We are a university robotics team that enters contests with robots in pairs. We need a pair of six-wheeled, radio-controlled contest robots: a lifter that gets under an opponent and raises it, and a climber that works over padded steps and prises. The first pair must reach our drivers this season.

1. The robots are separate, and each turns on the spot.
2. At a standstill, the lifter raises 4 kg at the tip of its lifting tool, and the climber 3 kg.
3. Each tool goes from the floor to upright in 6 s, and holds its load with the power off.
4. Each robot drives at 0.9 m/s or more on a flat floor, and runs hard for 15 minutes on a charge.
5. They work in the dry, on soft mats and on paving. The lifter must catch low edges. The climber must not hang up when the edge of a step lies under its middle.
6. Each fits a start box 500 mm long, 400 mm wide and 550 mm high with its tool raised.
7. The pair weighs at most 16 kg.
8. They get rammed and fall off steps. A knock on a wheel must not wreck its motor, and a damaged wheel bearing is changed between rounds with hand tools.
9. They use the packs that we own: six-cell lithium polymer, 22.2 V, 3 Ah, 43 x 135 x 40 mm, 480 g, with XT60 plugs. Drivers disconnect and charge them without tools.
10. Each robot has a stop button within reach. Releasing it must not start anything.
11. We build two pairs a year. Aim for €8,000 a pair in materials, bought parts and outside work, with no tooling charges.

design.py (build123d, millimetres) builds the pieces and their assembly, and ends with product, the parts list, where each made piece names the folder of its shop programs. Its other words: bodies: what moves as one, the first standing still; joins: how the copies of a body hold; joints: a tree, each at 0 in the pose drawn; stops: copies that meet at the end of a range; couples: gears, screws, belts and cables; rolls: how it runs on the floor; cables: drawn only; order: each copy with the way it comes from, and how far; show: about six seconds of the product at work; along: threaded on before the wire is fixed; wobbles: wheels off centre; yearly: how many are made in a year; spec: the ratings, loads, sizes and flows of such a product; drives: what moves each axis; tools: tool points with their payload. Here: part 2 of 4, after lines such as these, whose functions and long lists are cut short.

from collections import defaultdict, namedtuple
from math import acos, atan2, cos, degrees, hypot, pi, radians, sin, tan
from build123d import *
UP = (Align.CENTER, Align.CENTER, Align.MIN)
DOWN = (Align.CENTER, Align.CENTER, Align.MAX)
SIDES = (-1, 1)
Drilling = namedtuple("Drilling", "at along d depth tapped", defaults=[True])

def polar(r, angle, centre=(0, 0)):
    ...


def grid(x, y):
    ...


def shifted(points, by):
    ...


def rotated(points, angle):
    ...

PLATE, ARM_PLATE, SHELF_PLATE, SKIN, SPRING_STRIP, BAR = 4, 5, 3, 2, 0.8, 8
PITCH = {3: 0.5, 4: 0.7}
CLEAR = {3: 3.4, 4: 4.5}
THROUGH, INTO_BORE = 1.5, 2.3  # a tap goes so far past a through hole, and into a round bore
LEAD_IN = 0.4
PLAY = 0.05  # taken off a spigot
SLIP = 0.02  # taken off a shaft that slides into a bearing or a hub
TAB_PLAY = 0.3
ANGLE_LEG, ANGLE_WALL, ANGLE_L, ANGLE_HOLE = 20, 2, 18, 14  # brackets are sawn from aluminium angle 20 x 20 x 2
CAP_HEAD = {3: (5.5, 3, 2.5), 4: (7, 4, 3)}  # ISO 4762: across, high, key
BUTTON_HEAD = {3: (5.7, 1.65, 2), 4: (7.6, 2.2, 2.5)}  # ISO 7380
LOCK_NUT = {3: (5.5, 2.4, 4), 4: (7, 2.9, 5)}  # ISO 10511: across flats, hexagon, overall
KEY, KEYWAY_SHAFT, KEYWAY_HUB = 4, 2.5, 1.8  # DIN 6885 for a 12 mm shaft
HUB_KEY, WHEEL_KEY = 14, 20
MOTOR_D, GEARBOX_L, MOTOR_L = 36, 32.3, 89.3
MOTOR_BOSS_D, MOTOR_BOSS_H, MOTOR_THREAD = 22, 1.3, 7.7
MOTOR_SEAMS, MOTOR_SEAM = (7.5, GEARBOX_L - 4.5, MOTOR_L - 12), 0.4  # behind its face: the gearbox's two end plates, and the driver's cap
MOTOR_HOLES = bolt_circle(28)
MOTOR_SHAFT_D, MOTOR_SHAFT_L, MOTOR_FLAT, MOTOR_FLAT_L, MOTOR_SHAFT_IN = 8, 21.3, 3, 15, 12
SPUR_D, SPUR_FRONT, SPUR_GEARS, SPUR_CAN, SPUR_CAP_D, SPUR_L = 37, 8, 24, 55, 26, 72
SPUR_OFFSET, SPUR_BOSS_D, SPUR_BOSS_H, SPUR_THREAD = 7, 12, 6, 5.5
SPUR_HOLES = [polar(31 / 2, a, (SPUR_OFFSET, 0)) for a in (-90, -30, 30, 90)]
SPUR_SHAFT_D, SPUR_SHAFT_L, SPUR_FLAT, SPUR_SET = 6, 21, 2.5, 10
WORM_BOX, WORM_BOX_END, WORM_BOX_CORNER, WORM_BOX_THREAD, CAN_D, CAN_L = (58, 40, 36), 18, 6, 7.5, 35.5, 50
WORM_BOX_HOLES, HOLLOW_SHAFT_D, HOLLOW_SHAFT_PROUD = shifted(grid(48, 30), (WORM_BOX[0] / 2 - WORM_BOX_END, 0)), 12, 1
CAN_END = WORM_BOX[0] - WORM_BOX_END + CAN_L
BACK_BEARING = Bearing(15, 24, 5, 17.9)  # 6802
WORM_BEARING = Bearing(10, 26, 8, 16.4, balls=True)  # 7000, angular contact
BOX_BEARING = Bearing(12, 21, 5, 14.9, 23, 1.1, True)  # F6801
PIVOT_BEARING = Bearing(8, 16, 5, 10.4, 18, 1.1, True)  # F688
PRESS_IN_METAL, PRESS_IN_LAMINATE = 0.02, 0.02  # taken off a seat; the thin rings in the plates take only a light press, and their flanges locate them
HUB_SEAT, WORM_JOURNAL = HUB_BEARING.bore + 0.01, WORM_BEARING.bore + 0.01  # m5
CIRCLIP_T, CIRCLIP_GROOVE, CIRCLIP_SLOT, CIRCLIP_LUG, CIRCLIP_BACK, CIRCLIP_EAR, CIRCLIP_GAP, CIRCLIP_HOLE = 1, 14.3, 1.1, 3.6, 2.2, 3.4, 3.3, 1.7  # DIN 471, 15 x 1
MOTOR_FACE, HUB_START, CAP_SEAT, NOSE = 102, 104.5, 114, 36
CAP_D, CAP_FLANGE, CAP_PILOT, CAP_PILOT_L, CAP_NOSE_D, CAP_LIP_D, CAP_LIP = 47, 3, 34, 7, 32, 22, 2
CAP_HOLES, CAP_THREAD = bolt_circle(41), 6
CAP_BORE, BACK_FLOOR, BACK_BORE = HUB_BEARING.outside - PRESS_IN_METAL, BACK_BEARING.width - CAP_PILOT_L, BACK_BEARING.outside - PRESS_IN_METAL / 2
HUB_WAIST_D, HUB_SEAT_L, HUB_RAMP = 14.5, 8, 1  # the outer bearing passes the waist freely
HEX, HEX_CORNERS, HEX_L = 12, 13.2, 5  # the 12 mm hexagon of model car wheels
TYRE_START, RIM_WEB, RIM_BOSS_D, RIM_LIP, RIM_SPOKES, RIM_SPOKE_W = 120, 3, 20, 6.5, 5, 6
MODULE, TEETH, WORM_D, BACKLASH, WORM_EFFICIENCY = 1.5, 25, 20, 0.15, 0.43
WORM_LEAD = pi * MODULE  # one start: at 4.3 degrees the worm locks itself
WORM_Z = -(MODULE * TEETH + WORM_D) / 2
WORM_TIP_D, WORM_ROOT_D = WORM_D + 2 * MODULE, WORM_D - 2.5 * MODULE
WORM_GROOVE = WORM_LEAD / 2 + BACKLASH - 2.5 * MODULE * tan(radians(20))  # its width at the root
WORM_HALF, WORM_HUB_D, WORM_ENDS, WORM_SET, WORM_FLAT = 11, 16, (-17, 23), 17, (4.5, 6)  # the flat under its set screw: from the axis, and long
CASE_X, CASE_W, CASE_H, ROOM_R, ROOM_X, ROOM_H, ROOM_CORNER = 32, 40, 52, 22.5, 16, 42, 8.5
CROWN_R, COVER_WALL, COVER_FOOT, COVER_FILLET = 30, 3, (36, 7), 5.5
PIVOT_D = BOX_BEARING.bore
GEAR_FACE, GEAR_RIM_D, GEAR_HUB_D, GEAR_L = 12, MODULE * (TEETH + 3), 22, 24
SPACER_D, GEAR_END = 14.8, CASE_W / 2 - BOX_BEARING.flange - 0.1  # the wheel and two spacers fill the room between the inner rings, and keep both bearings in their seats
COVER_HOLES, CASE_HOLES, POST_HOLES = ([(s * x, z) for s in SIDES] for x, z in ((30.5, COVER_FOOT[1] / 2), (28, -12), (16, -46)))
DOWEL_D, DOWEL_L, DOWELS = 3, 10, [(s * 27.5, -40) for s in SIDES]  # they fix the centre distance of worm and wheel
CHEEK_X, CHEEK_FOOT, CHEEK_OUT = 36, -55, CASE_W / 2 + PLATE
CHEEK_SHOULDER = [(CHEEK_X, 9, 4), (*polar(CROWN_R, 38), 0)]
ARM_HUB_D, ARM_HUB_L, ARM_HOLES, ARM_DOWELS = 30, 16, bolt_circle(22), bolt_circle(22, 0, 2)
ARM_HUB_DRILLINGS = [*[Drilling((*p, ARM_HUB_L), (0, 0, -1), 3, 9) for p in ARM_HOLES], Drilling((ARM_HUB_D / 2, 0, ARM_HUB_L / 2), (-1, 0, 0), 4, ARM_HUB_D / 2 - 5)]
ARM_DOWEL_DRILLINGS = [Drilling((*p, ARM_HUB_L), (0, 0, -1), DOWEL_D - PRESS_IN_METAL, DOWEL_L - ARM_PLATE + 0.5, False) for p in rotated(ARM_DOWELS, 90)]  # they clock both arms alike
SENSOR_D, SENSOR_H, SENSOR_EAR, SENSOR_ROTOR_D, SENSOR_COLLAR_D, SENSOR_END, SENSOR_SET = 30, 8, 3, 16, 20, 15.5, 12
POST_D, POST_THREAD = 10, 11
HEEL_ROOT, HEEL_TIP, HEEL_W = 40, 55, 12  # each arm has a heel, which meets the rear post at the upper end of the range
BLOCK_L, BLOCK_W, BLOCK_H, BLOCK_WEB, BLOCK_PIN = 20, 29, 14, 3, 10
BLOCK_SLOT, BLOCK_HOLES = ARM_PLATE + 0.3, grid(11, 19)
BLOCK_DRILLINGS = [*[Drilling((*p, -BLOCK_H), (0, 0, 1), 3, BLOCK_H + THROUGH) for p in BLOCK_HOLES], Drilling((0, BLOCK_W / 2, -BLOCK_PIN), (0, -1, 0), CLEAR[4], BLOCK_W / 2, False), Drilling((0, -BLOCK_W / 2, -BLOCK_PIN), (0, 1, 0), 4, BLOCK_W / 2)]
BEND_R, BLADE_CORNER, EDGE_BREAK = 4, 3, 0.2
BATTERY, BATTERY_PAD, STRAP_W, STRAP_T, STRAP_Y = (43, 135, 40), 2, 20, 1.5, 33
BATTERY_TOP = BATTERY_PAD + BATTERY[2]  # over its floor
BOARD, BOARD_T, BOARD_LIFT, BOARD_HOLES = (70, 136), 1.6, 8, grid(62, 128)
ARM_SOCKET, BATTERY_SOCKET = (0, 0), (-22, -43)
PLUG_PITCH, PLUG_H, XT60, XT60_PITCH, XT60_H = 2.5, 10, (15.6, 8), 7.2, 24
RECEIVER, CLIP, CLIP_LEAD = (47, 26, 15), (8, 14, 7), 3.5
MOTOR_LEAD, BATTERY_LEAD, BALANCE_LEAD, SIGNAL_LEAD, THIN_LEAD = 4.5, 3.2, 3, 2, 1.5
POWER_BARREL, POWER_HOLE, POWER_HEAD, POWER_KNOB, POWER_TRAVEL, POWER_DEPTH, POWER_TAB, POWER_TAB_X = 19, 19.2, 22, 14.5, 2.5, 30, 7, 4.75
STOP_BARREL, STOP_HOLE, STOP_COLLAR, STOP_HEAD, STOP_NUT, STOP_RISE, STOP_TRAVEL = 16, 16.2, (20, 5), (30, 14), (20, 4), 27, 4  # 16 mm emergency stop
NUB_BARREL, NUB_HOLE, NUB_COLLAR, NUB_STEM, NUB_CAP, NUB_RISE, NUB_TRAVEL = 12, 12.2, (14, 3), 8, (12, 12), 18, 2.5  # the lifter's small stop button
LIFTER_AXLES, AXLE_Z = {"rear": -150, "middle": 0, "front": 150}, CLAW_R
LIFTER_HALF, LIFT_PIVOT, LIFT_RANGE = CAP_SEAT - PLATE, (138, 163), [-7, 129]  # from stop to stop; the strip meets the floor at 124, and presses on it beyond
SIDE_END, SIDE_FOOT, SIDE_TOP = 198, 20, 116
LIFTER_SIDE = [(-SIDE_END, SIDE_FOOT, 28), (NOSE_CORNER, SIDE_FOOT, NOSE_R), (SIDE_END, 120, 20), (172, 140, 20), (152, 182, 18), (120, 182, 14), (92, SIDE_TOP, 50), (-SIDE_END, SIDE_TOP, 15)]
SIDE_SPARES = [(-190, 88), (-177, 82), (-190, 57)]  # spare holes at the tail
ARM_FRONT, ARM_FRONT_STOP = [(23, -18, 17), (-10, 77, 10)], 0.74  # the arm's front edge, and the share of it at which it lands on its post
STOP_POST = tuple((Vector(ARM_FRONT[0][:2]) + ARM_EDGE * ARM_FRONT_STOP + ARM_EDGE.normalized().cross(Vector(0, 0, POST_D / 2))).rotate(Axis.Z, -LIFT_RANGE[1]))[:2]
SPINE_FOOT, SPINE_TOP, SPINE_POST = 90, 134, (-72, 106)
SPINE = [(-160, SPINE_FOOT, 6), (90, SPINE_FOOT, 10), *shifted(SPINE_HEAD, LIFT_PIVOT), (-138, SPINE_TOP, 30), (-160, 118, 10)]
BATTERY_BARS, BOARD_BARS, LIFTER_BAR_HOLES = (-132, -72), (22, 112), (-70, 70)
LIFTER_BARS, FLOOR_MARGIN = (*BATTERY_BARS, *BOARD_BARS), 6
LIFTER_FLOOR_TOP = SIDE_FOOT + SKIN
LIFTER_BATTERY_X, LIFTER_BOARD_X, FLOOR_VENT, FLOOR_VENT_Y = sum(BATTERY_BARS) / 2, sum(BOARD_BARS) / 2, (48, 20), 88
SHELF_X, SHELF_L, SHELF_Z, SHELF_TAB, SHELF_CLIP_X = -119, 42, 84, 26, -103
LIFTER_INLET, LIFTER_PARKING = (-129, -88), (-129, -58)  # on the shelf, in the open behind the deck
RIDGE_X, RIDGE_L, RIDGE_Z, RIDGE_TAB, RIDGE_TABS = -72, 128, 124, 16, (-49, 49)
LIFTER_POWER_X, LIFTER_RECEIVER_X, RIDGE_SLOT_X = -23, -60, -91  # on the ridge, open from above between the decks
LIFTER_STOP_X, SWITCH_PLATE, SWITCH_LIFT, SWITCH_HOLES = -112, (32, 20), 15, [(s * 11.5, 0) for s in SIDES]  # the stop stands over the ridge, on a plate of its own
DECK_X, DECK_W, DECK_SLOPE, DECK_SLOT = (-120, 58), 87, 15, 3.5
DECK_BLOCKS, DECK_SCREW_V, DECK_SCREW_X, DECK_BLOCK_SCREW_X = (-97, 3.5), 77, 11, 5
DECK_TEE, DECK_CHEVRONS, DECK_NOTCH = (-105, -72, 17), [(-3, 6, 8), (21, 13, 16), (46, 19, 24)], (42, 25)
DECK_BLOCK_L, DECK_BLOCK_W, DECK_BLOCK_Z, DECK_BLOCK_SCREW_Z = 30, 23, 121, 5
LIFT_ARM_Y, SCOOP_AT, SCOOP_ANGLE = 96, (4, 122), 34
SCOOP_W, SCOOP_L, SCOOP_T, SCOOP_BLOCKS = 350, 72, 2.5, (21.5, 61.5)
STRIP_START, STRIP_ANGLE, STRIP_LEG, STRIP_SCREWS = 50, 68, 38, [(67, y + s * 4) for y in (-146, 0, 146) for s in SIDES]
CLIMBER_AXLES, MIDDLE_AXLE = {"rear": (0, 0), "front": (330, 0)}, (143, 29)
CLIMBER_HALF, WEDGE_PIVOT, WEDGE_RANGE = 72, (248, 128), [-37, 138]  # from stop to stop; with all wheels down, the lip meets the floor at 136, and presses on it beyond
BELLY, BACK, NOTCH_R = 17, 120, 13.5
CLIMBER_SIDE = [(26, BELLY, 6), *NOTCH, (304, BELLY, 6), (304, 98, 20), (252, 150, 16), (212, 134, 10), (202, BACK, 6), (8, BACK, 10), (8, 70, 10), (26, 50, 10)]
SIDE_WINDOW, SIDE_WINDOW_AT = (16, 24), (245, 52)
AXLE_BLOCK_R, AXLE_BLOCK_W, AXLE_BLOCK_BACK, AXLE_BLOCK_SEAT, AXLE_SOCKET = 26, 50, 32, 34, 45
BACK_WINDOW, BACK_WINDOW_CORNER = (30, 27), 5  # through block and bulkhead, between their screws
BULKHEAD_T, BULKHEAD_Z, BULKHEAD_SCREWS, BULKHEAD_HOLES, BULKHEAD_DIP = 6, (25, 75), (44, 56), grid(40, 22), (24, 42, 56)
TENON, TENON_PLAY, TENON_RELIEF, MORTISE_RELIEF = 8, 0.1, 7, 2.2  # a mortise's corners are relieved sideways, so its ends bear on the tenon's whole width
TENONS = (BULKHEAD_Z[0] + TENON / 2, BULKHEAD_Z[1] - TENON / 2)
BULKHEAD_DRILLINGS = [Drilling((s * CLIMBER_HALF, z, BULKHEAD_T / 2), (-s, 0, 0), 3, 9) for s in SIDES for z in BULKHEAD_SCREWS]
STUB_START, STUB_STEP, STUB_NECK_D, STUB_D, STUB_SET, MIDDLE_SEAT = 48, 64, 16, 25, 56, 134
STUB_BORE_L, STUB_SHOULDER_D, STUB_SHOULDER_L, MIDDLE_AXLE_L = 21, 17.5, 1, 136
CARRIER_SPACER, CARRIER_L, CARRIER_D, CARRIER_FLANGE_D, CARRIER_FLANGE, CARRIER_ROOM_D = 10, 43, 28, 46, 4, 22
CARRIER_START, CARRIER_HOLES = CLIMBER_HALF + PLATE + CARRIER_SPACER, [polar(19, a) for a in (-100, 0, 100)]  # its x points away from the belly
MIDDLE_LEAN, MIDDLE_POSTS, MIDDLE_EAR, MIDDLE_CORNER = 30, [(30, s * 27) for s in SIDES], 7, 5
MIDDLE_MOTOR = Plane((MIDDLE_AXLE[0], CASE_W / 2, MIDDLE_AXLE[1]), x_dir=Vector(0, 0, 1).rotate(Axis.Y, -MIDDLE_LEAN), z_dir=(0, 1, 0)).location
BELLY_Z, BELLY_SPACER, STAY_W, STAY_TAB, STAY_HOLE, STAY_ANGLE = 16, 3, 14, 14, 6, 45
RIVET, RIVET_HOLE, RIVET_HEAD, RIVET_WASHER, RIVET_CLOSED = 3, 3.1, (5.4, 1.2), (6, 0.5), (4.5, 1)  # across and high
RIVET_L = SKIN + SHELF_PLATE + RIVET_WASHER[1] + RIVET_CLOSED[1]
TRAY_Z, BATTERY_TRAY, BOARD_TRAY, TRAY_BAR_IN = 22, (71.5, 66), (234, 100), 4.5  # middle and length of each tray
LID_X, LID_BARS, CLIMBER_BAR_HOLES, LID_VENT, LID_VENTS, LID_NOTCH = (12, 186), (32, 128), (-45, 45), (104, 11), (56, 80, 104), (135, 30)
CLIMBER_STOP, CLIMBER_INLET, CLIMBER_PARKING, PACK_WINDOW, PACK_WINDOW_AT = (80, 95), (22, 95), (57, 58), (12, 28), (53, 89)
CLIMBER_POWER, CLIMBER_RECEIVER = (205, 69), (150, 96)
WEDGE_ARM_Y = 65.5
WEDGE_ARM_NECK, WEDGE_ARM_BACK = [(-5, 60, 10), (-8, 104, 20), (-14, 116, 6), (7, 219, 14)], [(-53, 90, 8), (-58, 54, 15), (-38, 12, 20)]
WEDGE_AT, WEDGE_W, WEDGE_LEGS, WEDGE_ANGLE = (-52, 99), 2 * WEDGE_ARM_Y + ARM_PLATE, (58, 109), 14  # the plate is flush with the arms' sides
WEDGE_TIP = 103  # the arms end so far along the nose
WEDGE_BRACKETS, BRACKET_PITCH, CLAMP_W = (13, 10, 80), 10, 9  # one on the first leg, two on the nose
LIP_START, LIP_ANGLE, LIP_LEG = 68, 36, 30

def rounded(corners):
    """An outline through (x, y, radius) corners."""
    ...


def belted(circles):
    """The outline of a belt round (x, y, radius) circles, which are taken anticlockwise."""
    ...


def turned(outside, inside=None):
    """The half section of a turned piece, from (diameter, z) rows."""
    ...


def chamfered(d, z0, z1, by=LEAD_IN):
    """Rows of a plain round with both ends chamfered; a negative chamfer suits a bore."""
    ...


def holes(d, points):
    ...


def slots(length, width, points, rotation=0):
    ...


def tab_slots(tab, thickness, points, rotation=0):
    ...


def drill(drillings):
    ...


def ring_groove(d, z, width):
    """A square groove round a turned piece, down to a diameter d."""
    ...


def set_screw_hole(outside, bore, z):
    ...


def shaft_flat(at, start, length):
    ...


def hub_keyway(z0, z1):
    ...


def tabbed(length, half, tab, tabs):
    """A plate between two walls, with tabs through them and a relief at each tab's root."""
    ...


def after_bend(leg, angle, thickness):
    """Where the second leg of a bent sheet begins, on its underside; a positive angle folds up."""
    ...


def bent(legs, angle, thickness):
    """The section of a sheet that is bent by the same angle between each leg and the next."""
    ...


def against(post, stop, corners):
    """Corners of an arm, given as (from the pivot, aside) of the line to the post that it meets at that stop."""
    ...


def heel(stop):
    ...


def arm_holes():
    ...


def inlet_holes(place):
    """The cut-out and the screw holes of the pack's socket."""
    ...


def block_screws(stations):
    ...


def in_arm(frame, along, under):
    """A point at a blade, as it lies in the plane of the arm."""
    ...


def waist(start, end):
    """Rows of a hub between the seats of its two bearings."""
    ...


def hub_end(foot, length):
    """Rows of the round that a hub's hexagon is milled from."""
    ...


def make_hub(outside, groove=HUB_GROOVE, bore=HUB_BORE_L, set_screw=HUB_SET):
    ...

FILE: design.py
def make_worm():
    root, top = WORM_ROOT_D / 2, WORM_TIP_D / 2 + 0.3
    wide = WORM_GROOVE / 2 + (top - root) * tan(radians(20))
    with BuildSketch(Plane.XZ) as groove:
        Polygon((root, -WORM_GROOVE / 2), (top, -wide), (top, wide), (root, WORM_GROOVE / 2), align=None)
    turn = sweep(groove.sketch, Helix(WORM_LEAD, WORM_LEAD, WORM_D / 2), is_frenet=True)
    with BuildPart() as worm:
        revolve(turned([(WORM_HUB_D, WORM_ENDS[0]), (WORM_HUB_D, -WORM_HALF), (WORM_TIP_D, -WORM_HALF), (WORM_TIP_D, WORM_HALF), (WORM_HUB_D, WORM_HALF), (WORM_HUB_D, WORM_ENDS[1])],
                       chamfered(WORM_BEARING.bore, *WORM_ENDS, -LEAD_IN)), Axis.Z)
        for k in range(-3, 3):  # one start, right hand
            add(Pos(0, 0, k * WORM_LEAD) * turn, mode=Mode.SUBTRACT)
        drill([set_screw_hole(WORM_HUB_D, WORM_BEARING.bore, WORM_SET)])
    return worm.part


def tooth_gap(z):
    """The section of one gap at a height z: what a hob of the worm's form leaves there as it rolls on the pitch circle."""
    flank, advance = tan(radians(20)), WORM_LEAD / (2 * pi)
    deepest, outermost = ((WORM_D / 2 + 1.25 * MODULE) ** 2 - z**2) ** 0.5, WORM_D / 2 - 1.6 * MODULE

    def cut_by(side, reach, root=False):
        """The point that the hob's flank cuts, at that reach from its axis toward the wheel."""
        r = hypot(reach, z)
        along = side * (WORM_LEAD / 4 - (r - WORM_D / 2) * flank) - advance * atan2(z, reach)
        touch = 0 if root else (WORM_D / 2 - reach) / (advance * z / r**2 - side * flank * reach / r)
        return (*rotated([(WORM_Z + reach, touch)], degrees((touch - along) / (MODULE * TEETH / 2)))[0], z)

    with BuildLine() as gap:
        left, right = (Spline(*[cut_by(s, deepest + (outermost - deepest) * k / 6) for k in range(7)]) for s in SIDES)
        Polyline(left @ 0, *[cut_by(s, deepest, root=True) for s in SIDES], right @ 0)
        Line(left @ 1, right @ 1)
    return Face(gap.wire())


def make_worm_wheel():
    """A throated wheel: its rim and its gaps wrap round the worm, so that the teeth bear along lines across the face."""
    gap = loft([tooth_gap(k * (GEAR_FACE + 0.4) / 6) for k in range(-3, 4)])
    with BuildPart() as wheel:
        with BuildSketch(Plane.XZ):
            half = [(GEAR_RIM_D, GEAR_FACE / 2), (GEAR_HUB_D, GEAR_FACE / 2), (GEAR_HUB_D, GEAR_L / 2)]
            add(turned([*[(d, -z) for d, z in half[::-1]], *half], chamfered(PIVOT_D, -GEAR_L / 2, GEAR_L / 2, -LEAD_IN)))
            holes(WORM_D - 2 * MODULE, [(-WORM_Z, 0)])
        revolve(axis=Axis.Z)
        with PolarLocations(0, TEETH, 180 / TEETH):
            add(gap, mode=Mode.SUBTRACT)
        hub_keyway(-GEAR_L / 2, GEAR_L / 2)
    return wheel.part


SPACER_L, SPACER_BORE = GEAR_END - GEAR_L / 2, PIVOT_D + 0.1


def make_gear_spacer():
    with BuildPart() as spacer:
        revolve(turned([(SPACER_D, 0), (SPACER_D, SPACER_L)], chamfered(SPACER_BORE, 0, SPACER_L, -0.3)), Axis.Z)
    return spacer.part


ARM_HUB_OUTSIDE, ARM_HUB_INSIDE = chamfered(ARM_HUB_D, 0, ARM_HUB_L, 0.5), chamfered(PIVOT_D, 0, ARM_HUB_L, -LEAD_IN)


def make_arm_hub():
    with BuildPart() as hub:
        revolve(turned(ARM_HUB_OUTSIDE, ARM_HUB_INSIDE), Axis.Z)
        hub_keyway(0, ARM_HUB_L)
        drill([*ARM_HUB_DRILLINGS, *ARM_DOWEL_DRILLINGS])
    return hub.part


def shaft_outside(half):
    """Rows of a pivot shaft between side plates that stand half from the middle."""
    shoulder, end, journal, d = half - PIVOT_BEARING.flange - 0.3, half + PLATE + 1, PIVOT_BEARING.bore - SLIP, PIVOT_D - SLIP
    rows = [(d, shoulder - 0.8), (10, shoulder), (journal, shoulder), (journal, end - 0.5), (journal - 1, end)]
    return [(d, -z) for d, z in rows[::-1]] + rows


def shaft_keys(arm_y):
    """Place and length of each key."""
    return [(0, WHEEL_KEY), *[(s * (arm_y - ARM_PLATE / 2 - ARM_HUB_L / 2), HUB_KEY) for s in SIDES]]


def make_pivot_shaft(half, arm_y):
    with BuildPart() as shaft:
        revolve(turned(shaft_outside(half)), Axis.Z)
        with BuildSketch(Plane.YZ.offset(PIVOT_D / 2 - KEYWAY_SHAFT)):
            for z, length in shaft_keys(arm_y):
                with Locations((0, z)):
                    SlotOverall(length, KEY, rotation=90)
        extrude(amount=KEY, mode=Mode.SUBTRACT)
    return shaft.part


def make_lift_shaft():
    return make_pivot_shaft(LIFTER_HALF, LIFT_ARM_Y)


def make_wedge_shaft():
    return make_pivot_shaft(CLIMBER_HALF, WEDGE_ARM_Y)


def box_holes(pivot):
    holes(BOX_BEARING.outside - PRESS_IN_LAMINATE, [pivot])
    holes(CLEAR[3], shifted([*COVER_HOLES, *CASE_HOLES], pivot))
    holes(CLEAR[4], shifted(POST_HOLES, pivot))
    holes(DOWEL_D + PLAY, shifted(DOWELS, pivot))


def make_post(length):
    with BuildPart() as post:
        revolve(turned(chamfered(POST_D, 0, length)), Axis.Z)
        drill([Drilling((0, 0, 0), (0, 0, 1), 4, POST_THREAD), Drilling((0, 0, length), (0, 0, -1), 4, POST_THREAD)])
    return post.part


def make_long_post():
    return make_post(LIFTER_HALF - CHEEK_OUT)


def make_short_post():
    return make_post(CLIMBER_HALF - CHEEK_OUT)


def make_spine_post():
    return make_post(CASE_W)


def bar_drillings(half, places):
    return [*[Drilling((0, s * half, 0), (0, -s, 0), 4, POST_THREAD) for s in SIDES], *[Drilling((0, y, BAR / 2), (0, 0, -1), 3, BAR + THROUGH) for y in places]]


def make_bar(half, places):
    with BuildPart() as bar:
        Box(BAR, 2 * half, BAR)
        drill(bar_drillings(half, places))
    return bar.part


def make_floor_bar():
    return make_bar(LIFTER_HALF, LIFTER_BAR_HOLES)


def make_climber_bar():
    return make_bar(CLIMBER_HALF, CLIMBER_BAR_HOLES)


def block_outline():
    with BuildSketch() as outline:
        RectangleRounded(BLOCK_L, BLOCK_W, 2)
    return outline.sketch


def make_blade_block():
    with BuildPart() as block:
        extrude(block_outline(), -BLOCK_H)
        with Locations((0, 0, -BLOCK_WEB)):
            Box(BLOCK_L, BLOCK_SLOT, BLOCK_H, align=DOWN, mode=Mode.SUBTRACT)
        drill(BLOCK_DRILLINGS)
    return block.part


# ================================================================ lifter

LIFTER_POSTS = [*shifted([POST_HOLES[0], STOP_POST], LIFT_PIVOT), SPINE_POST]
LIFTER_BAR_ENDS = [(x, LIFTER_FLOOR_TOP + BAR / 2) for x in LIFTER_BARS]


def make_lifter_side():
    with BuildPart() as side:
        with BuildSketch():
            add(rounded(LIFTER_SIDE))
            for x in LIFTER_AXLES.values():
                holes(CAP_PILOT + 0.1, [(x, AXLE_Z)])
                holes(CLEAR[3], shifted(CAP_HOLES, (x, AXLE_Z)))
            holes(PIVOT_BEARING.outside - PRESS_IN_LAMINATE, [LIFT_PIVOT])
            holes(CLEAR[4], [*LIFTER_POSTS, *LIFTER_BAR_ENDS])
            holes(CLEAR[3], SIDE_SPARES)
            tab_slots(SHELF_TAB, SHELF_PLATE, [(SHELF_X, SHELF_Z + SHELF_PLATE / 2)])
        extrude(amount=PLATE)
    return side.part


def make_spine():
    with BuildPart() as spine:
        with BuildSketch():
            add(rounded(SPINE))
            with Locations(LIFT_PIVOT):
                Circle(CROWN_R)
            box_holes(LIFT_PIVOT)
            holes(CLEAR[4], LIFTER_POSTS[1:])
            holes(CLEAR[3], [(x + s * DECK_BLOCK_SCREW_X, DECK_BLOCK_Z + DECK_BLOCK_SCREW_Z) for x in DECK_BLOCKS for s in SIDES])
            tab_slots(RIDGE_TAB, SHELF_PLATE, [(RIDGE_X + x, RIDGE_Z + SHELF_PLATE / 2) for x in RIDGE_TABS])
        extrude(amount=PLATE)
    return spine.part


def strap_slots(x):
    slots(STRAP_W + 5, 3, [(x + s * (BATTERY[0] + STRAP_T) / 2, t * STRAP_Y) for s in SIDES for t in SIDES], 90)


def floor_outline(bars, half):
    with BuildSketch() as floor:
        with Locations((sum(bars) / 2, 0)):
            RectangleRounded(bars[1] - bars[0] + 2 * FLOOR_MARGIN, 2 * half, 4)
        holes(CLEAR[3], [(x, y) for x in bars for y in LIFTER_BAR_HOLES])
    return floor.sketch


def make_battery_floor():
    """Of steel, to shield the pack from below."""
    with BuildPart() as floor:
        with BuildSketch():
            add(floor_outline(BATTERY_BARS, LIFTER_BAR_HOLES[1] + FLOOR_MARGIN))
            strap_slots(LIFTER_BATTERY_X)
        extrude(amount=SKIN)
    return floor.part


def make_board_floor():
    with BuildPart() as floor:
        with BuildSketch():
            add(floor_outline(BOARD_BARS, LIFTER_HALF - TAB_PLAY))
            slots(*FLOOR_VENT, [(LIFTER_BOARD_X, s * FLOOR_VENT_Y) for s in SIDES])
            holes(CLEAR[3], shifted(BOARD_HOLES, (LIFTER_BOARD_X, 0)))
        extrude(amount=SKIN)
    return floor.part


def make_shelf():
    with BuildPart() as shelf:
        with BuildSketch():
            add(tabbed(SHELF_L, LIFTER_HALF, SHELF_TAB, [0]))
            inlet_holes(Pos(LIFTER_INLET[0] - SHELF_X, LIFTER_INLET[1]) * Rot(0, 0, 90))
        extrude(amount=SHELF_PLATE)
    return shelf.part


def make_ridge():
    with BuildPart() as ridge:
        with BuildSketch():
            add(tabbed(RIDGE_L, CASE_W / 2, RIDGE_TAB, RIDGE_TABS))
            holes(POWER_HOLE, [(LIFTER_POWER_X - RIDGE_X, 0)])
            holes(NUB_HOLE, [(LIFTER_STOP_X - RIDGE_X, 0)])
            holes(CLEAR[3], shifted(SWITCH_HOLES, (LIFTER_STOP_X - RIDGE_X, 0)))
            slots(14, 6, [(RIDGE_SLOT_X - RIDGE_X, 0)], 90)  # for the receiver's lead
            slots(22, 6, [(DECK_BLOCKS[0] - RIDGE_X, s * CASE_W / 2) for s in SIDES])  # round the screws of the rear deck blocks
        extrude(amount=SHELF_PLATE)
    return ridge.part


def make_switch_plate():
    with BuildPart() as plate:
        with BuildSketch():
            RectangleRounded(*SWITCH_PLATE, 2)
            holes(NUB_HOLE, [(0, 0)])
            holes(CLEAR[3], SWITCH_HOLES)
        extrude(amount=SKIN)
    return plate.part


def make_deck():
    tail, head, reach = DECK_TEE
    middle = DECK_W / 2
    with BuildPart() as deck:
        with BuildSketch():
            add(rounded([(DECK_X[0], 0, 2), (DECK_X[1], 0, 2), (DECK_X[1], DECK_W, 2), (DECK_X[0], DECK_W, 2)]))
            strokes = [((tail, middle), (head, middle)), ((head, middle - reach), (head, middle + reach)), (DECK_NOTCH, (DECK_X[1], DECK_NOTCH[1]))]
            strokes += [((x, middle), (x - back, middle + s * out)) for x, back, out in DECK_CHEVRONS for s in SIDES]
            for a, b in strokes:
                SlotCenterPoint((Vector(a) + Vector(b)) / 2, b, DECK_SLOT, mode=Mode.SUBTRACT)
            holes(CLEAR[3], [(x + s * DECK_SCREW_X, DECK_SCREW_V) for x in DECK_BLOCKS for s in SIDES])
        extrude(amount=SKIN)
    return deck.part


def under_deck(out):
    """Height of the deck's underside over a block's foot, at that distance from the spine."""
    return SIDE_TOP - DECK_BLOCK_Z + (CAP_SEAT - CHEEK_OUT - out) * tan(radians(DECK_SLOPE))


DECK_SCREW_OUT = CAP_SEAT - CHEEK_OUT - DECK_SCREW_V * cos(radians(DECK_SLOPE))
DECK_BLOCK = [(0, 0, 0), (DECK_BLOCK_W, 0, 2), (DECK_BLOCK_W, under_deck(DECK_BLOCK_W), 0), (8, under_deck(8), 0), (0, under_deck(8), 0)]
DECK_BLOCK_DRILLINGS = [*[Drilling((0, DECK_BLOCK_SCREW_Z, s * DECK_BLOCK_SCREW_X), (1, 0, 0), 3, 7) for s in SIDES],
                        *[Drilling((DECK_SCREW_OUT, under_deck(DECK_SCREW_OUT), s * DECK_SCREW_X), (*polar(1, 270 - DECK_SLOPE), 0), 3, 7) for s in SIDES]]


def make_deck_block():
    with BuildPart() as block:
        extrude(rounded(DECK_BLOCK), DECK_BLOCK_L / 2, both=True)
        drill(DECK_BLOCK_DRILLINGS)
    return block.part


SCOOP = Pos(SCOOP_AT[0], 0, SCOOP_AT[1]) * Rot(0, -SCOOP_ANGLE, 0) * Pos(0, 0, -SCOOP_T)  # the plate's underside, from the pivot
SCOOP_SEATS = [SCOOP * Pos(SCOOP_BLOCKS[0], 0, 0), SCOOP * Pos(SCOOP_BLOCKS[1], 0, -SPRING_STRIP)]
STRIP_LEGS = (SCOOP_L + 0.5 - STRIP_START, STRIP_LEG)
STRIP_HOLES = shifted([*block_screws(SCOOP_BLOCKS[1:]), *STRIP_SCREWS], (-STRIP_START, 0))


def make_lift_arm():
    edge = BLOCK_WEB + SPRING_STRIP + 0.1
    with BuildPart() as arm:
        with BuildSketch():
            add(rounded([*ARM_FRONT, (*in_arm(SCOOP, 52, 27), 20), (*in_arm(SCOOP, SCOOP_L, 18), 4), (*in_arm(SCOOP, SCOOP_L, edge), 2), (*in_arm(SCOOP, -50, edge), 14), (-20, 0, 20), *heel(LIFT_RANGE[0])]))
            arm_holes()
            holes(CLEAR[4], [in_arm(seat, 0, BLOCK_PIN) for seat in SCOOP_SEATS])
        extrude(amount=ARM_PLATE)
    return arm.part


def make_scoop_plate():
    with BuildPart() as plate:
        with BuildSketch():
            RectangleRounded(SCOOP_L, SCOOP_W, 2, align=(Align.MIN, Align.CENTER))
            holes(CLEAR[3], [*block_screws(SCOOP_BLOCKS), *STRIP_SCREWS])
        extrude(amount=SCOOP_T)
    return plate.part


def make_strip(legs, angle, width, screws):
    with BuildPart() as strip:
        extrude(bent(legs, angle, SPRING_STRIP), width / 2, both=True)
        fillet(strip.edges().filter_by(GeomType.LINE).sort_by(SortBy.LENGTH)[:4], BLADE_CORNER)
        chamfer(strip.edges().filter_by(lambda edge: 2 * SPRING_STRIP < edge.length < width - BLADE_CORNER), EDGE_BREAK)  # the whole rim, on both faces
        drill([Drilling((*p, 0), (0, 0, 1), CLEAR[3], SPRING_STRIP, False) for p in screws])
    return strip.part


def make_scoop_strip():
    return make_strip(STRIP_LEGS, STRIP_ANGLE, SCOOP_W, STRIP_HOLES)


# ================================================================ climber

def bulkhead_x(axle):
    """The middle of an axle's bulkhead, which stands on the side toward the battery."""
    return CLIMBER_AXLES[axle][0] + (1 if axle == "rear" else -1) * (AXLE_BLOCK_BACK + BULKHEAD_T / 2)


TRAY_BARS = [(x + s * (length / 2 - TRAY_BAR_IN), TRAY_Z + SKIN + BAR / 2) for x, length in (BATTERY_TRAY, BOARD_TRAY) for s in SIDES]
SIDE_SCREWS, MORTISES = ([(bulkhead_x(axle), z + up) for axle, (_, z) in CLIMBER_AXLES.items() for up in heights] for heights in (BULKHEAD_SCREWS, TENONS))
FITTING_AT = TRAY_BARS[0]  # the belly's fittings share the screws of this bar
SIDE_BOLTS = [*shifted(POST_HOLES, WEDGE_PIVOT), *[(x, BACK - BAR / 2) for x in LID_BARS], *TRAY_BARS[1:]]
CARRIER_SCREWS = shifted(rotated(CARRIER_HOLES, 90), MIDDLE_AXLE)
MIDDLE_POST_ENDS = [tuple((MIDDLE_MOTOR * Pos(p)).position)[::2] for p in MIDDLE_POSTS]


def climber_side_outline():
    wide, high = BULKHEAD_T + TENON_PLAY, TENON + TENON_PLAY
    with BuildSketch() as side:
        add(rounded(CLIMBER_SIDE))
        holes(PIVOT_BEARING.outside - PRESS_IN_LAMINATE, [WEDGE_PIVOT])
        holes(CLEAR[3], [*SIDE_SCREWS, *CARRIER_SCREWS])
        holes(CLEAR[4], [*SIDE_BOLTS, FITTING_AT])
        with Locations(*MORTISES):
            Rectangle(wide, high, mode=Mode.SUBTRACT)
            holes(MORTISE_RELIEF, grid(wide, high - MORTISE_RELIEF))
        with Locations(SIDE_WINDOW_AT):
            RectangleRounded(*SIDE_WINDOW, 4, mode=Mode.SUBTRACT)
    return side.sketch


def make_climber_side():
    with BuildPart() as side:
        with BuildSketch():
            add(climber_side_outline())
            holes(POWER_HOLE, [CLIMBER_POWER])
            holes(CLEAR[4], MIDDLE_POST_ENDS)
        extrude(amount=PLATE)
    return side.part


def make_climber_switch_side():
    with BuildPart() as side:
        with BuildSketch():
            add(climber_side_outline())
            holes(STOP_HOLE, [CLIMBER_STOP])
            inlet_holes(Pos(CLIMBER_INLET) * Rot(0, 0, 90))
            with Locations(PACK_WINDOW_AT):  # the pack's leads come out here, with their plugs on
                RectangleRounded(*PACK_WINDOW, 3, mode=Mode.SUBTRACT)
        extrude(amount=PLATE)
    return side.part


def make_gear_cheek():
    half = [(CHEEK_X, CHEEK_FOOT, 6), *CHEEK_SHOULDER]
    with BuildPart() as cheek:
        with BuildSketch():
            add(rounded([*half, *[(-x, y, r) for x, y, r in half[::-1]]]))
            Circle(CROWN_R)
            box_holes((0, 0))
        extrude(amount=PLATE)
    return cheek.part


def make_bulkhead():
    (low, high), (dip_half, dip_z, ear) = BULKHEAD_Z, BULKHEAD_DIP
    end, seat = CLIMBER_HALF + PLATE - TAB_PLAY, AXLE_BLOCK_W / 2
    half = [(seat + 1, -AXLE_BLOCK_SEAT / 2, 6), (seat + 16, low, 20), (end, low, 0), (end, high, 0), (ear, high, 6), (dip_half, dip_z, 8)]
    with BuildPart() as bulkhead:
        with BuildSketch():
            add(rounded([*half, *[(-x, y, r) for x, y, r in half[::-1]]]))
            with Locations(*[(s * (CLIMBER_HALF + PLATE), (low + high) / 2) for s in SIDES]):  # the shoulder between two tenons
                Rectangle(2 * PLATE, high - low - 2 * TENON, mode=Mode.SUBTRACT)
            holes(TENON_RELIEF, [(s * CLIMBER_HALF, z) for s in SIDES for z in (low + TENON + TENON_RELIEF / 2, high - TENON - TENON_RELIEF / 2)])
            RectangleRounded(*BACK_WINDOW, BACK_WINDOW_CORNER, mode=Mode.SUBTRACT)
            holes(CLEAR[4], BULKHEAD_HOLES)
        extrude(amount=BULKHEAD_T)
        drill(BULKHEAD_DRILLINGS)
    return bulkhead.part

STUB_SHOULDER = CARRIER_START - STUB_START
STUB_GROOVE, STUB_FOOT = STUB_SHOULDER + CARRIER_L, MIDDLE_SEAT - STUB_START
STUB_STEPS = [*chamfered(STUB_NECK_D, 0, STUB_STEP)[:2], (STUB_NECK_D, STUB_STEP - STUB_START), *chamfered(STUB_D, STUB_STEP - STUB_START, STUB_SHOULDER - STUB_SHOULDER_L, 1)]
STUB_WAIST = waist(STUB_SHOULDER + HUB_SEAT_L, STUB_GROOVE - HUB_SEAT_L)
STUB_SEATS = [(STUB_SHOULDER_D, STUB_SHOULDER - STUB_SHOULDER_L), (STUB_SHOULDER_D, STUB_SHOULDER), (HUB_SEAT, STUB_SHOULDER)]
STUB_END = [*chamfered(HUB_SEAT, 0, STUB_FOOT, 0.3)[2:], *hub_end(STUB_FOOT, HEX_L)]
STUB_SET_HOLE = set_screw_hole(STUB_NECK_D, MOTOR_SHAFT_D, STUB_SET - STUB_START)


def make_middle_hub():
    """Coupling and stub axle in one."""
    return make_hub([*STUB_STEPS, *STUB_SEATS, *STUB_WAIST, *STUB_END], STUB_GROOVE, STUB_BORE_L, STUB_SET_HOLE)


CARRIER_OUTSIDE = [*chamfered(CARRIER_FLANGE_D, 0, CARRIER_FLANGE, 0.5), (CARRIER_D, CARRIER_FLANGE), *chamfered(CARRIER_D, 0, CARRIER_L)[2:]]
CARRIER_SEAT = [(BACK_BORE + 2 * LEAD_IN, 0), (BACK_BORE, LEAD_IN), (BACK_BORE, BACK_BEARING.width), (CARRIER_ROOM_D, BACK_BEARING.width)]
CARRIER_INSIDE = [*CARRIER_SEAT, *[(d, CARRIER_L - z) for d, z in CARRIER_SEAT[::-1]]]
CARRIER_DRILLINGS = [Drilling((*p, 0), (0, 0, 1), CLEAR[3], CARRIER_FLANGE, False) for p in CARRIER_HOLES]


def make_hub_carrier():
    with BuildPart() as carrier:
        revolve(turned(CARRIER_OUTSIDE, CARRIER_INSIDE), Axis.Z)
        drill(CARRIER_DRILLINGS)
    return carrier.part


def make_flatted_shaft(d, start, end, flat, flat_length):
    with BuildPart() as shaft:
        revolve(turned(chamfered(d - SLIP, start, end)), Axis.Z)
        shaft_flat(flat, end - flat_length, flat_length)
    return shaft.part


def make_middle_axle():
    return make_flatted_shaft(MOTOR_SHAFT_D, -MIDDLE_AXLE_L / 2, MIDDLE_AXLE_L / 2, MOTOR_FLAT, MIDDLE_AXLE_L)


def make_motor_plate():
    back_right, back_left, front_right, front_left = ((*p, MIDDLE_CORNER) for p in WORM_BOX_HOLES)
    right, left = ((*p, MIDDLE_EAR) for p in MIDDLE_POSTS)
    with BuildPart() as plate:
        with BuildSketch():
            add(belted([back_right, right, front_right, front_left, left, back_left]))
            holes(HOLLOW_SHAFT_D + 2, [(0, 0)])
            holes(CLEAR[4], [*WORM_BOX_HOLES, *MIDDLE_POSTS])
        extrude(amount=PLATE)
    return plate.part


def rivet_sink(place):
    """The seat of a rivet's flush head, in the face where place lies."""
    with Locations(place):
        Cone(RIVET_HEAD[0] / 2, RIVET / 2, RIVET_HEAD[1], align=UP, mode=Mode.SUBTRACT)


def make_angle(drillings, sinks=()):
    with BuildPart() as angle:
        with BuildSketch():
            Rectangle(ANGLE_LEG, ANGLE_WALL, align=Align.MIN)
            Rectangle(ANGLE_WALL, ANGLE_LEG, align=Align.MIN)
        extrude(amount=ANGLE_L / 2, both=True)
        drill(drillings)
        for place in sinks:
            rivet_sink(place)
    return angle.part


def angle_drillings(foot, upright, places):
    """Holes of these diameters in the two legs of an angle."""
    return [hole for z in places for hole in (Drilling((ANGLE_HOLE, 0, z), (0, 1, 0), foot, ANGLE_WALL, False), Drilling((0, ANGLE_HOLE, z), (1, 0, 0), upright, ANGLE_WALL, False))]


FITTING_DRILLINGS = angle_drillings(RIVET_HOLE, CLEAR[4], [0])
FITTING_HEEL = CLIMBER_HALF + PLATE + ANGLE_WALL
STAY_X, STAY_Z, STAY_Y = AXLE_BLOCK_BACK + BULKHEAD_T, BULKHEAD_HOLES[0][1] - STAY_HOLE, BULKHEAD_HOLES[-1][0]  # a stay begins under a lower screw of the rear bulkhead
STAY_LEGS = (STAY_TAB, (BELLY_Z - STAY_Z - STAY_TAB - BEND_R - SKIN) / sin(radians(STAY_ANGLE)), STAY_TAB)
BELLY_RIVETS = [(x, s * y) for x, y in ((FITTING_AT[0], FITTING_HEEL - ANGLE_HOLE), (STAY_X + BELLY_Z - STAY_Z - STAY_HOLE, STAY_Y)) for s in SIDES]
BELLY_FRONT = [(TRAY_BARS[1][0], y) for y in CLIMBER_BAR_HOLES]


def make_belly_fitting():
    return make_angle(FITTING_DRILLINGS, [Plane((ANGLE_HOLE, 0, 0), z_dir=(0, 1, 0))])


def make_axle_stay():
    top = after_bend(STAY_LEGS[0], STAY_ANGLE, SKIN) * after_bend(STAY_LEGS[1], STAY_ANGLE, SKIN)
    with BuildPart() as stay:
        extrude(bent(STAY_LEGS, STAY_ANGLE, SKIN), STAY_W / 2, both=True)
        fillet(stay.edges().filter_by(GeomType.LINE).sort_by(SortBy.LENGTH)[:4], BLADE_CORNER)
        for place, d in ((Pos(STAY_HOLE, 0), CLEAR[4]), (top * Pos(STAY_TAB - STAY_HOLE, 0), RIVET_HOLE)):
            with Locations(place):
                Cylinder(d / 2, SKIN, align=UP, mode=Mode.SUBTRACT)
        rivet_sink(top * Pos(STAY_TAB - STAY_HOLE, 0, SKIN) * Rot(180, 0, 0))
    return stay.part


def screw_notches(x):
    """They let a plate pass the heads of the rear bulkhead's screws."""
    holes(11, [(x, s * STAY_Y) for s in SIDES])


def make_belly_plate():
    x, length = BATTERY_TRAY
    with BuildPart() as plate:
        with BuildSketch():
            with Locations((x, 0)):
                RectangleRounded(length, 2 * (CLIMBER_HALF - TAB_PLAY), 4)
            screw_notches(x - length / 2)
            holes(RIVET_HOLE, BELLY_RIVETS)
            holes(CLEAR[3], BELLY_FRONT)
        extrude(amount=SHELF_PLATE)
    return plate.part


def tray_outline(length):
    with BuildSketch() as tray:
        RectangleRounded(length, 2 * (CLIMBER_HALF - TAB_PLAY), 4)
        holes(CLEAR[3], [(s * (length / 2 - TRAY_BAR_IN), y) for s in SIDES for y in CLIMBER_BAR_HOLES])
    return tray.sketch


def make_battery_tray():
    with BuildPart() as tray:
        with BuildSketch():
            add(tray_outline(BATTERY_TRAY[1]))
            strap_slots(0)
            screw_notches(-BATTERY_TRAY[1] / 2)
        extrude(amount=SKIN)
    return tray.part


def make_board_tray():
    with BuildPart() as tray:
        with BuildSketch():
            add(tray_outline(BOARD_TRAY[1]))
            holes(CLEAR[3], BOARD_HOLES)
        extrude(amount=SKIN)
    return tray.part


def make_lid():
    with BuildPart() as lid:
        with BuildSketch():
            with Locations((LID_X[0], 0)):
                RectangleRounded(LID_X[1] - LID_X[0], 2 * (CLIMBER_HALF + PLATE), 4, align=(Align.MIN, Align.CENTER))
            holes(CLEAR[3], [(x, y) for x in LID_BARS for y in CLIMBER_BAR_HOLES])
            slots(*LID_VENT, [(x, 0) for x in LID_VENTS], 90)
            with Locations((LID_NOTCH[0], 0)):  # for the arm's motor
                RectangleRounded(LID_X[1], LID_NOTCH[1], 4, align=(Align.MIN, Align.CENTER), mode=Mode.SUBTRACT)
        extrude(amount=SKIN)
    return lid.part


WEDGE = Pos(WEDGE_AT[0], 0, WEDGE_AT[1]) * Rot(0, -90, 0) * Pos(0, 0, -SKIN)  # the plate's underside, from the pivot
WEDGE_NOSE = WEDGE * after_bend(WEDGE_LEGS[0], -WEDGE_ANGLE, SKIN)
WEDGE_STATIONS = ((WEDGE, WEDGE_BRACKETS[:1]), (WEDGE_NOSE, WEDGE_BRACKETS[1:]))
WEDGE_SEATS = [leg * Pos(x, 0, 0) for leg, stations in WEDGE_STATIONS for x in stations]
BRACKET_HOLES, BRACKET_Y = [s * BRACKET_PITCH / 2 for s in SIDES], WEDGE_ARM_Y - ARM_PLATE / 2
BRACKET_DRILLINGS = angle_drillings(CLEAR[3], CLEAR[3], BRACKET_HOLES)


def bracket_screws(stations):
    return [(station + x, s * (BRACKET_Y - ANGLE_HOLE)) for station in stations for s in SIDES for x in BRACKET_HOLES]


LIP_LEGS = (WEDGE_LEGS[1] + 0.5 - LIP_START, LIP_LEG)
LIP_HOLES = bracket_screws([WEDGE_BRACKETS[2] - LIP_START])


def make_wedge_bracket():
    return make_angle(BRACKET_DRILLINGS)


def make_clamp_strip():
    """It lies outside an arm, and spreads the grip of a bracket's two screws over the laminate."""
    with BuildPart() as strip:
        with BuildSketch():
            RectangleRounded(ANGLE_L, CLAMP_W, 2)
            holes(CLEAR[3], [(x, 0) for x in BRACKET_HOLES])
        extrude(amount=SKIN)
    return strip.part


def make_wedge_arm():
    """Arm and cheek in one; its beak meets the front post at the lower end of the range."""
    knee = WEDGE_LEGS[0] + BEND_R * tan(radians(WEDGE_ANGLE / 2))
    beak = against(POST_HOLES[1], WEDGE_RANGE[1], [(HEEL_ROOT, POST_D / 2, 10), (HEEL_TIP, POST_D / 2, 2)])
    under = [(*in_arm(WEDGE_NOSE, WEDGE_TIP, 0), 1), (*in_arm(WEDGE, knee, 0), 30), (*in_arm(WEDGE, -2, 0), 5)]
    with BuildPart() as arm:
        with BuildSketch():
            add(rounded([(18, -17, 16), *beak, *WEDGE_ARM_NECK, *under, *WEDGE_ARM_BACK, *heel(WEDGE_RANGE[0])]))
            arm_holes()
            holes(CLEAR[3], [in_arm(seat, x, ANGLE_HOLE) for seat in WEDGE_SEATS for x in BRACKET_HOLES])
        extrude(amount=ARM_PLATE)
    return arm.part


def make_wedge_plate():
    with BuildPart() as plate:
        extrude(bent(WEDGE_LEGS, -WEDGE_ANGLE, SKIN), WEDGE_W / 2, both=True)
        fillet(plate.edges().filter_by(GeomType.LINE).sort_by(SortBy.LENGTH)[:4], BLADE_CORNER)
        for leg, stations in ((Plane.XY, WEDGE_BRACKETS[:1]), (Plane(after_bend(WEDGE_LEGS[0], -WEDGE_ANGLE, SKIN)), WEDGE_BRACKETS[1:])):
            with BuildSketch(leg):
                with Locations(*bracket_screws(stations)):
                    Circle(CLEAR[3] / 2)
            extrude(amount=SKIN, mode=Mode.SUBTRACT)
    return plate.part


def make_wedge_lip():
    return make_strip(LIP_LEGS, LIP_ANGLE, WEDGE_W, LIP_HOLES)


def make_control_board():
    with BuildPart() as board:
        with BuildSketch():
            Rectangle(*BOARD)
            holes(3.2, BOARD_HOLES)
            holes(4.5, [(BATTERY_SOCKET[0] + s * XT60_PITCH / 2, BATTERY_SOCKET[1]) for s in SIDES])
        extrude(amount=BOARD_T)
    return board.part


# ================================================================ bought pieces

def make_motor_case():
    with BuildPart() as case:
        rows = [(MOTOR_D - 1, -MOTOR_L), (MOTOR_D, 0.5 - MOTOR_L), (MOTOR_D, -GEARBOX_L - 1), (MOTOR_D - 2, -GEARBOX_L), (MOTOR_D, -GEARBOX_L), (MOTOR_D, -0.4), (MOTOR_D - 0.8, 0), (MOTOR_BOSS_D, 0), (MOTOR_BOSS_D, MOTOR_BOSS_H)]
        revolve(turned(rows), Axis.Z)
        for behind in MOTOR_SEAMS:
            ring_groove(MOTOR_D - 2 * MOTOR_SEAM, -behind, MOTOR_SEAM)
        drill([*[Drilling((*p, 0), (0, 0, -1), 3, MOTOR_THREAD) for p in MOTOR_HOLES], Drilling((0, 0, MOTOR_BOSS_H), (0, 0, -1), MOTOR_SHAFT_D + 0.1, MOTOR_BOSS_H + MOTOR_SHAFT_IN + 0.1, False)])
    return case.part


def make_arm_motor_case():
    gearbox = [(SPUR_D, -SPUR_GEARS), (SPUR_D, -SPUR_FRONT - MOTOR_SEAM), (SPUR_D - 2 * MOTOR_SEAM, -SPUR_FRONT), (SPUR_D, -SPUR_FRONT), (SPUR_D, -0.4), (SPUR_D - 0.8, 0)]
    motor = [(SPUR_CAP_D - 4, -SPUR_L), (SPUR_CAP_D, 2 - SPUR_L), (SPUR_CAP_D, -SPUR_CAN), (MOTOR_D - 4, -SPUR_CAN), (MOTOR_D, 2 - SPUR_CAN), (MOTOR_D, -SPUR_GEARS)]
    with BuildPart() as case:
        revolve(Pos(SPUR_OFFSET, 0) * turned([*motor, *gearbox]), Axis((SPUR_OFFSET, 0, 0), (0, 0, 1)))
        Cylinder(SPUR_BOSS_D / 2, SPUR_BOSS_H, align=UP)
        drill([*[Drilling((*p, 0), (0, 0, -1), 3, SPUR_THREAD) for p in SPUR_HOLES], Drilling((0, 0, SPUR_BOSS_H), (0, 0, -1), SPUR_SHAFT_D + 0.1, SPUR_BOSS_H + MOTOR_SHAFT_IN + 0.1, False)])
    return case.part


def make_middle_motor_case():
    length, width, depth = WORM_BOX
    with BuildPart() as case:
        with BuildSketch():
            with Locations((-WORM_BOX_END, 0)):
                Rectangle(length, width, align=(Align.MIN, Align.CENTER))
        extrude(amount=-depth)
        fillet(case.edges().filter_by(Axis.Z).group_by(Axis.X)[0], WORM_BOX_CORNER)
        with BuildSketch(Plane((CAN_END, 0, -depth / 2), z_dir=(1, 0, 0))):
            Circle(CAN_D / 2)
        extrude(amount=-CAN_L)
        fillet(case.edges().group_by(Axis.X)[-1], 1.5)
        drill([*[Drilling((*p, 0), (0, 0, -1), 4, WORM_BOX_THREAD) for p in WORM_BOX_HOLES], Drilling((0, 0, 0), (0, 0, -1), HOLLOW_SHAFT_D + 0.1, depth, False)])
    return case.part


def make_middle_motor_shaft():
    with BuildPart() as shaft:
        with BuildSketch(Plane.XY.offset(HOLLOW_SHAFT_PROUD)):
            Circle(HOLLOW_SHAFT_D / 2)
            with BuildSketch(mode=Mode.SUBTRACT):
                Circle((MOTOR_SHAFT_D + PLAY) / 2)
                with Locations((MOTOR_FLAT + PLAY, 0)):
                    Rectangle(MOTOR_SHAFT_D, MOTOR_SHAFT_D, align=(Align.MIN, Align.CENTER), mode=Mode.SUBTRACT)
        extrude(amount=-WORM_BOX[2] - 2 * HOLLOW_SHAFT_PROUD)
    return shaft.part


def ball_track(size, gap=0):
    """The ring that the balls of a bearing sweep; it holds the two rings together."""
    with BuildSketch(Plane.XZ) as track:
        with Locations(((size.bore + size.outside) / 4, size.width / 2)):
            Circle((size.outside - size.bore) / 7 + gap)
    return track.sketch


def make_outer_ring(size):
    rows = chamfered(size.outside, 0, size.width, 0.3)
    if size.flange:
        rows[:2] = (size.flange_d, 0), (size.flange_d, size.flange), (size.outside, size.flange)
    with BuildPart() as ring:
        revolve(turned(rows, [(size.inner_ring + 0.3, z) for z in (0, size.width)]), Axis.Z)
        if size.balls:
            revolve(ball_track(size, 0.1), Axis.Z, mode=Mode.SUBTRACT)
    return ring.part


def make_inner_ring(size):
    with BuildPart() as ring:
        revolve(turned([(size.inner_ring, z) for z in (0, size.width)], chamfered(size.bore, 0, size.width, -0.3)), Axis.Z)
        if size.balls:
            revolve(ball_track(size), Axis.Z)
    return ring.part


def make_tyre(d, width, bead, shoulder, tread, lugs, lug):
    r, middle = d / 2, width / 2
    chevron = [(-lug, 1.5), (-lug / 5, 1.5), (lug / 2, middle / 2), (lug * 0.7, middle + 1), (-lug * 0.4, middle + 1), (-lug / 2, middle / 2)]
    with BuildPart() as tyre:
        with BuildSketch(Plane.XZ):
            add(rounded([(bead / 2 + 8, 0, 0), (r, 0, shoulder), (r, width, shoulder), (bead / 2 + 8, width, 0)]))
        revolve(axis=Axis.Z)
        with BuildPart(mode=Mode.INTERSECT):
            for k in range(2 * lugs):  # staggered, left and right in turn
                with BuildSketch(Plane.YZ.rotated((0, 0, (k + 0.25) * 180 / lugs)).offset(r - 0.7 * shoulder)):
                    Polygon(*[(y, middle + z * SIDES[k % 2]) for y, z in chevron][::SIDES[k % 2]], align=None)
            extrude(amount=shoulder)
        with BuildSketch(Plane.XZ):
            half = [(bead / 2, 4, 0), (bead / 2 + 3.6, 4, 0), (bead / 2 + 7, 1, 4), (r - tread, 1, shoulder - 2.5)]
            add(rounded([*half, *[(x, width - z, corner) for x, z, corner in half[::-1]]]))
        revolve(axis=Axis.Z)
    return tyre.part


def make_rim(wheel, hub_seat, closed=False):
    """A rim whose hexagon begins so far from the middle plane; a closed one has a dish behind its spokes."""
    width, bead, seat = *wheel[1:3], hub_seat - TYRE_START
    face = seat + HEX_L + RIM_WEB
    with BuildPart() as rim:
        lip = bead + 7 - 2 * RIM_LIP
        revolve(turned([(bead + 7, 2), (bead + 7, 4), (bead, 4), (bead, width - 4), (bead + 7, width - 4), (bead + 7, width - 2)], [(bead - 4, 2), (bead - 4, width - 4), (lip, width - 4), (lip, width - 2)]), Axis.Z)
        with Locations((0, 0, seat)):
            Cylinder(RIM_BOSS_D / 2, face - seat, align=UP)
        if closed:
            with Locations((0, 0, face - RIM_WEB)):
                Cylinder(bead / 2 - 1, RIM_WEB - 1, align=UP)
        for turn in range(0, 360, 360 // RIM_SPOKES):
            with BuildSketch(Plane.XZ.rotated((0, 0, turn))):
                Polygon((8, seat + 3), (bead / 2 - 1, width * 0.6), (bead / 2 - 1, face if closed else width * 0.85), (8, face), align=None)
            extrude(amount=RIM_SPOKE_W / 2, both=True)
        with BuildSketch(Plane.XY.offset(seat)):
            RegularPolygon((HEX + PLAY) / 2, 6, major_radius=False)
        extrude(amount=HEX_L + 0.2, mode=Mode.SUBTRACT)
        Cylinder(2.1, width, align=UP, mode=Mode.SUBTRACT)
    return rim.part


def hex_socket(key, top, depth):
    with BuildSketch(Plane.XY.offset(top)) as socket:
        RegularPolygon(key / 2, 6, major_radius=False)
    extrude(socket.sketch, -depth, mode=Mode.SUBTRACT)


def shank(d, length):
    return [(d - PITCH[d], -length), (d, PITCH[d] / 2 - length), (d, 0)]


def make_cap_screw(d, length):
    across, high, key = CAP_HEAD[d]
    with BuildPart() as screw:
        revolve(turned([*shank(d, length), (across, 0), (across, high - 0.3), (across - 0.6, high)]), Axis.Z)
        hex_socket(key, high, high / 2)
    return screw.part


def make_button_screw(d, length):
    across, high, key = BUTTON_HEAD[d]
    with BuildPart() as screw:
        revolve(turned([*shank(d, length), (across, 0), (across, high * 0.2), (across * 0.8, high * 0.65), (across * 0.48, high)]), Axis.Z)
        hex_socket(key, high, high * 0.65)
    return screw.part


def make_set_screw(length):
    with BuildPart() as screw:
        revolve(turned(shank(4, length)), Axis.Z)
        hex_socket(2, 0, 1.5)
    return screw.part


def make_lock_nut(d):
    flats, hexagon, high = LOCK_NUT[d]
    with BuildPart() as nut:
        with BuildSketch():
            RegularPolygon(flats / 2, 6, major_radius=False)
        extrude(amount=hexagon)
        Cylinder(flats / 2 - 0.2, high, align=UP)
        Cylinder(d / 2, high, align=UP, mode=Mode.SUBTRACT)
    return nut.part


def make_ring(bore, outside, high):
    with BuildPart() as ring:
        revolve(turned([(outside, 0), (outside, high)], [(bore, 0), (bore, high)]), Axis.Z)
    return ring.part


def make_belly_rivet():
    with BuildPart() as rivet:
        revolve(turned([(RIVET_HEAD[0], 0), (RIVET, RIVET_HEAD[1]), (RIVET, RIVET_L)]), Axis.Z)
    return rivet.part


def make_rivet_washer():
    """A washer, with the closed end of its rivet drawn in one with it."""
    (across, thick), (closed, high), bore = RIVET_WASHER, RIVET_CLOSED, RIVET - PRESS_IN_METAL
    with BuildPart() as washer:
        revolve(turned([(across, 0), (across, thick), (closed, thick), (closed, thick + high)], [(bore, 0), (bore, thick + high)]), Axis.Z)
    return washer.part


def make_board_standoff():
    with BuildPart() as standoff:
        with BuildSketch():
            RegularPolygon(5.5 / 2, 6, major_radius=False, rotation=30)
            holes(3, [(0, 0)])
        extrude(amount=BOARD_LIFT)
    return standoff.part


def make_key(length):
    with BuildPart() as key:
        with BuildSketch():
            SlotOverall(length, KEY)
        extrude(amount=KEY)
    return key.part


def make_sensor_body():
    with BuildPart() as body:
        with BuildSketch():
            for ear in COVER_HOLES:
                SlotCenterPoint(Vector(ear) / 2, ear, 7)
            holes(CLEAR[3], COVER_HOLES)
        extrude(amount=SENSOR_EAR)
        Cylinder(SENSOR_D / 2, SENSOR_H, align=UP)
        Cylinder(SENSOR_ROTOR_D / 2 + 0.1, SENSOR_H, align=UP, mode=Mode.SUBTRACT)
    return body.part


def make_sensor_rotor():
    with BuildPart() as rotor:
        revolve(turned([(SENSOR_ROTOR_D, 0.5), (SENSOR_ROTOR_D, SENSOR_H + 0.5), (SENSOR_COLLAR_D, SENSOR_H + 0.5), (SENSOR_COLLAR_D, SENSOR_END)], [(PIVOT_D, 0.5), (PIVOT_D, SENSOR_END)]), Axis.Z)
        drill([Drilling((SENSOR_COLLAR_D / 2, 0, SENSOR_SET), (-1, 0, 0), 4, SENSOR_COLLAR_D / 2, False)])
    return rotor.part


def make_dowel():
    with BuildPart() as dowel:
        revolve(turned(chamfered(DOWEL_D, 0, DOWEL_L, 0.3)), Axis.Z)
    return dowel.part


def make_circlip():
    inner, ear = CIRCLIP_GROOVE / 2, (CIRCLIP_GAP + CIRCLIP_EAR) / 2
    with BuildPart() as clip:
        with BuildSketch():
            with Locations((0, 0.2 * CIRCLIP_BACK)):
                Circle(inner + 0.8 * CIRCLIP_BACK)
            with Locations(*[(s * ear, -0.6 * inner) for s in SIDES]):
                Rectangle(CIRCLIP_EAR, inner + CIRCLIP_LUG, align=(Align.CENTER, Align.MAX))
            Circle(inner + CIRCLIP_LUG, mode=Mode.INTERSECT)
            Circle(inner, mode=Mode.SUBTRACT)
            Rectangle(CIRCLIP_GAP, 2 * inner, align=(Align.CENTER, Align.MAX), mode=Mode.SUBTRACT)
            holes(CIRCLIP_HOLE, [(s * ear, -inner - CIRCLIP_LUG / 3) for s in SIDES])
        extrude(amount=CIRCLIP_T)
    return clip.part


def make_cable_clip():
    with BuildPart() as clip:
        Box(*CLIP, align=UP)
        with Locations((0, 0, CLIP_LEAD)):
            Box(CLIP[0], 2 * MOTOR_LEAD + 1.5, MOTOR_LEAD + 0.2, mode=Mode.SUBTRACT)
    return clip.part


def make_case(size, corner):
    with BuildPart() as case:
        Box(*size, align=UP)
        fillet(case.edges().filter_by(Axis.Y), corner)
    return case.part


def make_battery_pad():
    with BuildPart() as pad:
        Box(*BATTERY[:2], BATTERY_PAD, align=UP)
    return pad.part


def make_strap():
    with BuildPart() as strap:
        with BuildSketch(Plane.XZ):
            with Locations((0, (BATTERY_TOP - SKIN) / 2)):
                RectangleRounded(BATTERY[0] + 2 * STRAP_T, BATTERY_TOP + SKIN + 2 * STRAP_T, 2)
                RectangleRounded(BATTERY[0], BATTERY_TOP + SKIN, 1, mode=Mode.SUBTRACT)
        extrude(amount=STRAP_W / 2, both=True)
    return strap.part


def make_plug(ways):
    """A JST XH socket with its keyed plug in it."""
    with BuildPart() as plug:
        Box(PLUG_PITCH * (ways + 1), 5.75, 7, align=UP)
        Box(PLUG_PITCH * ways + 0.7, 4.2, PLUG_H, align=UP)
    return plug.part


def xt60_section():
    x, y = XT60[0] / 2, XT60[1] / 2
    return rounded([(-x, -y, 3), (x, -y, 0.5), (x, y, 0.5), (-x, y, 3)])


def make_battery_plug():
    """An XT60 socket with its plug in it."""
    with BuildPart() as plug:
        extrude(xt60_section(), XT60_H)
    return plug.part
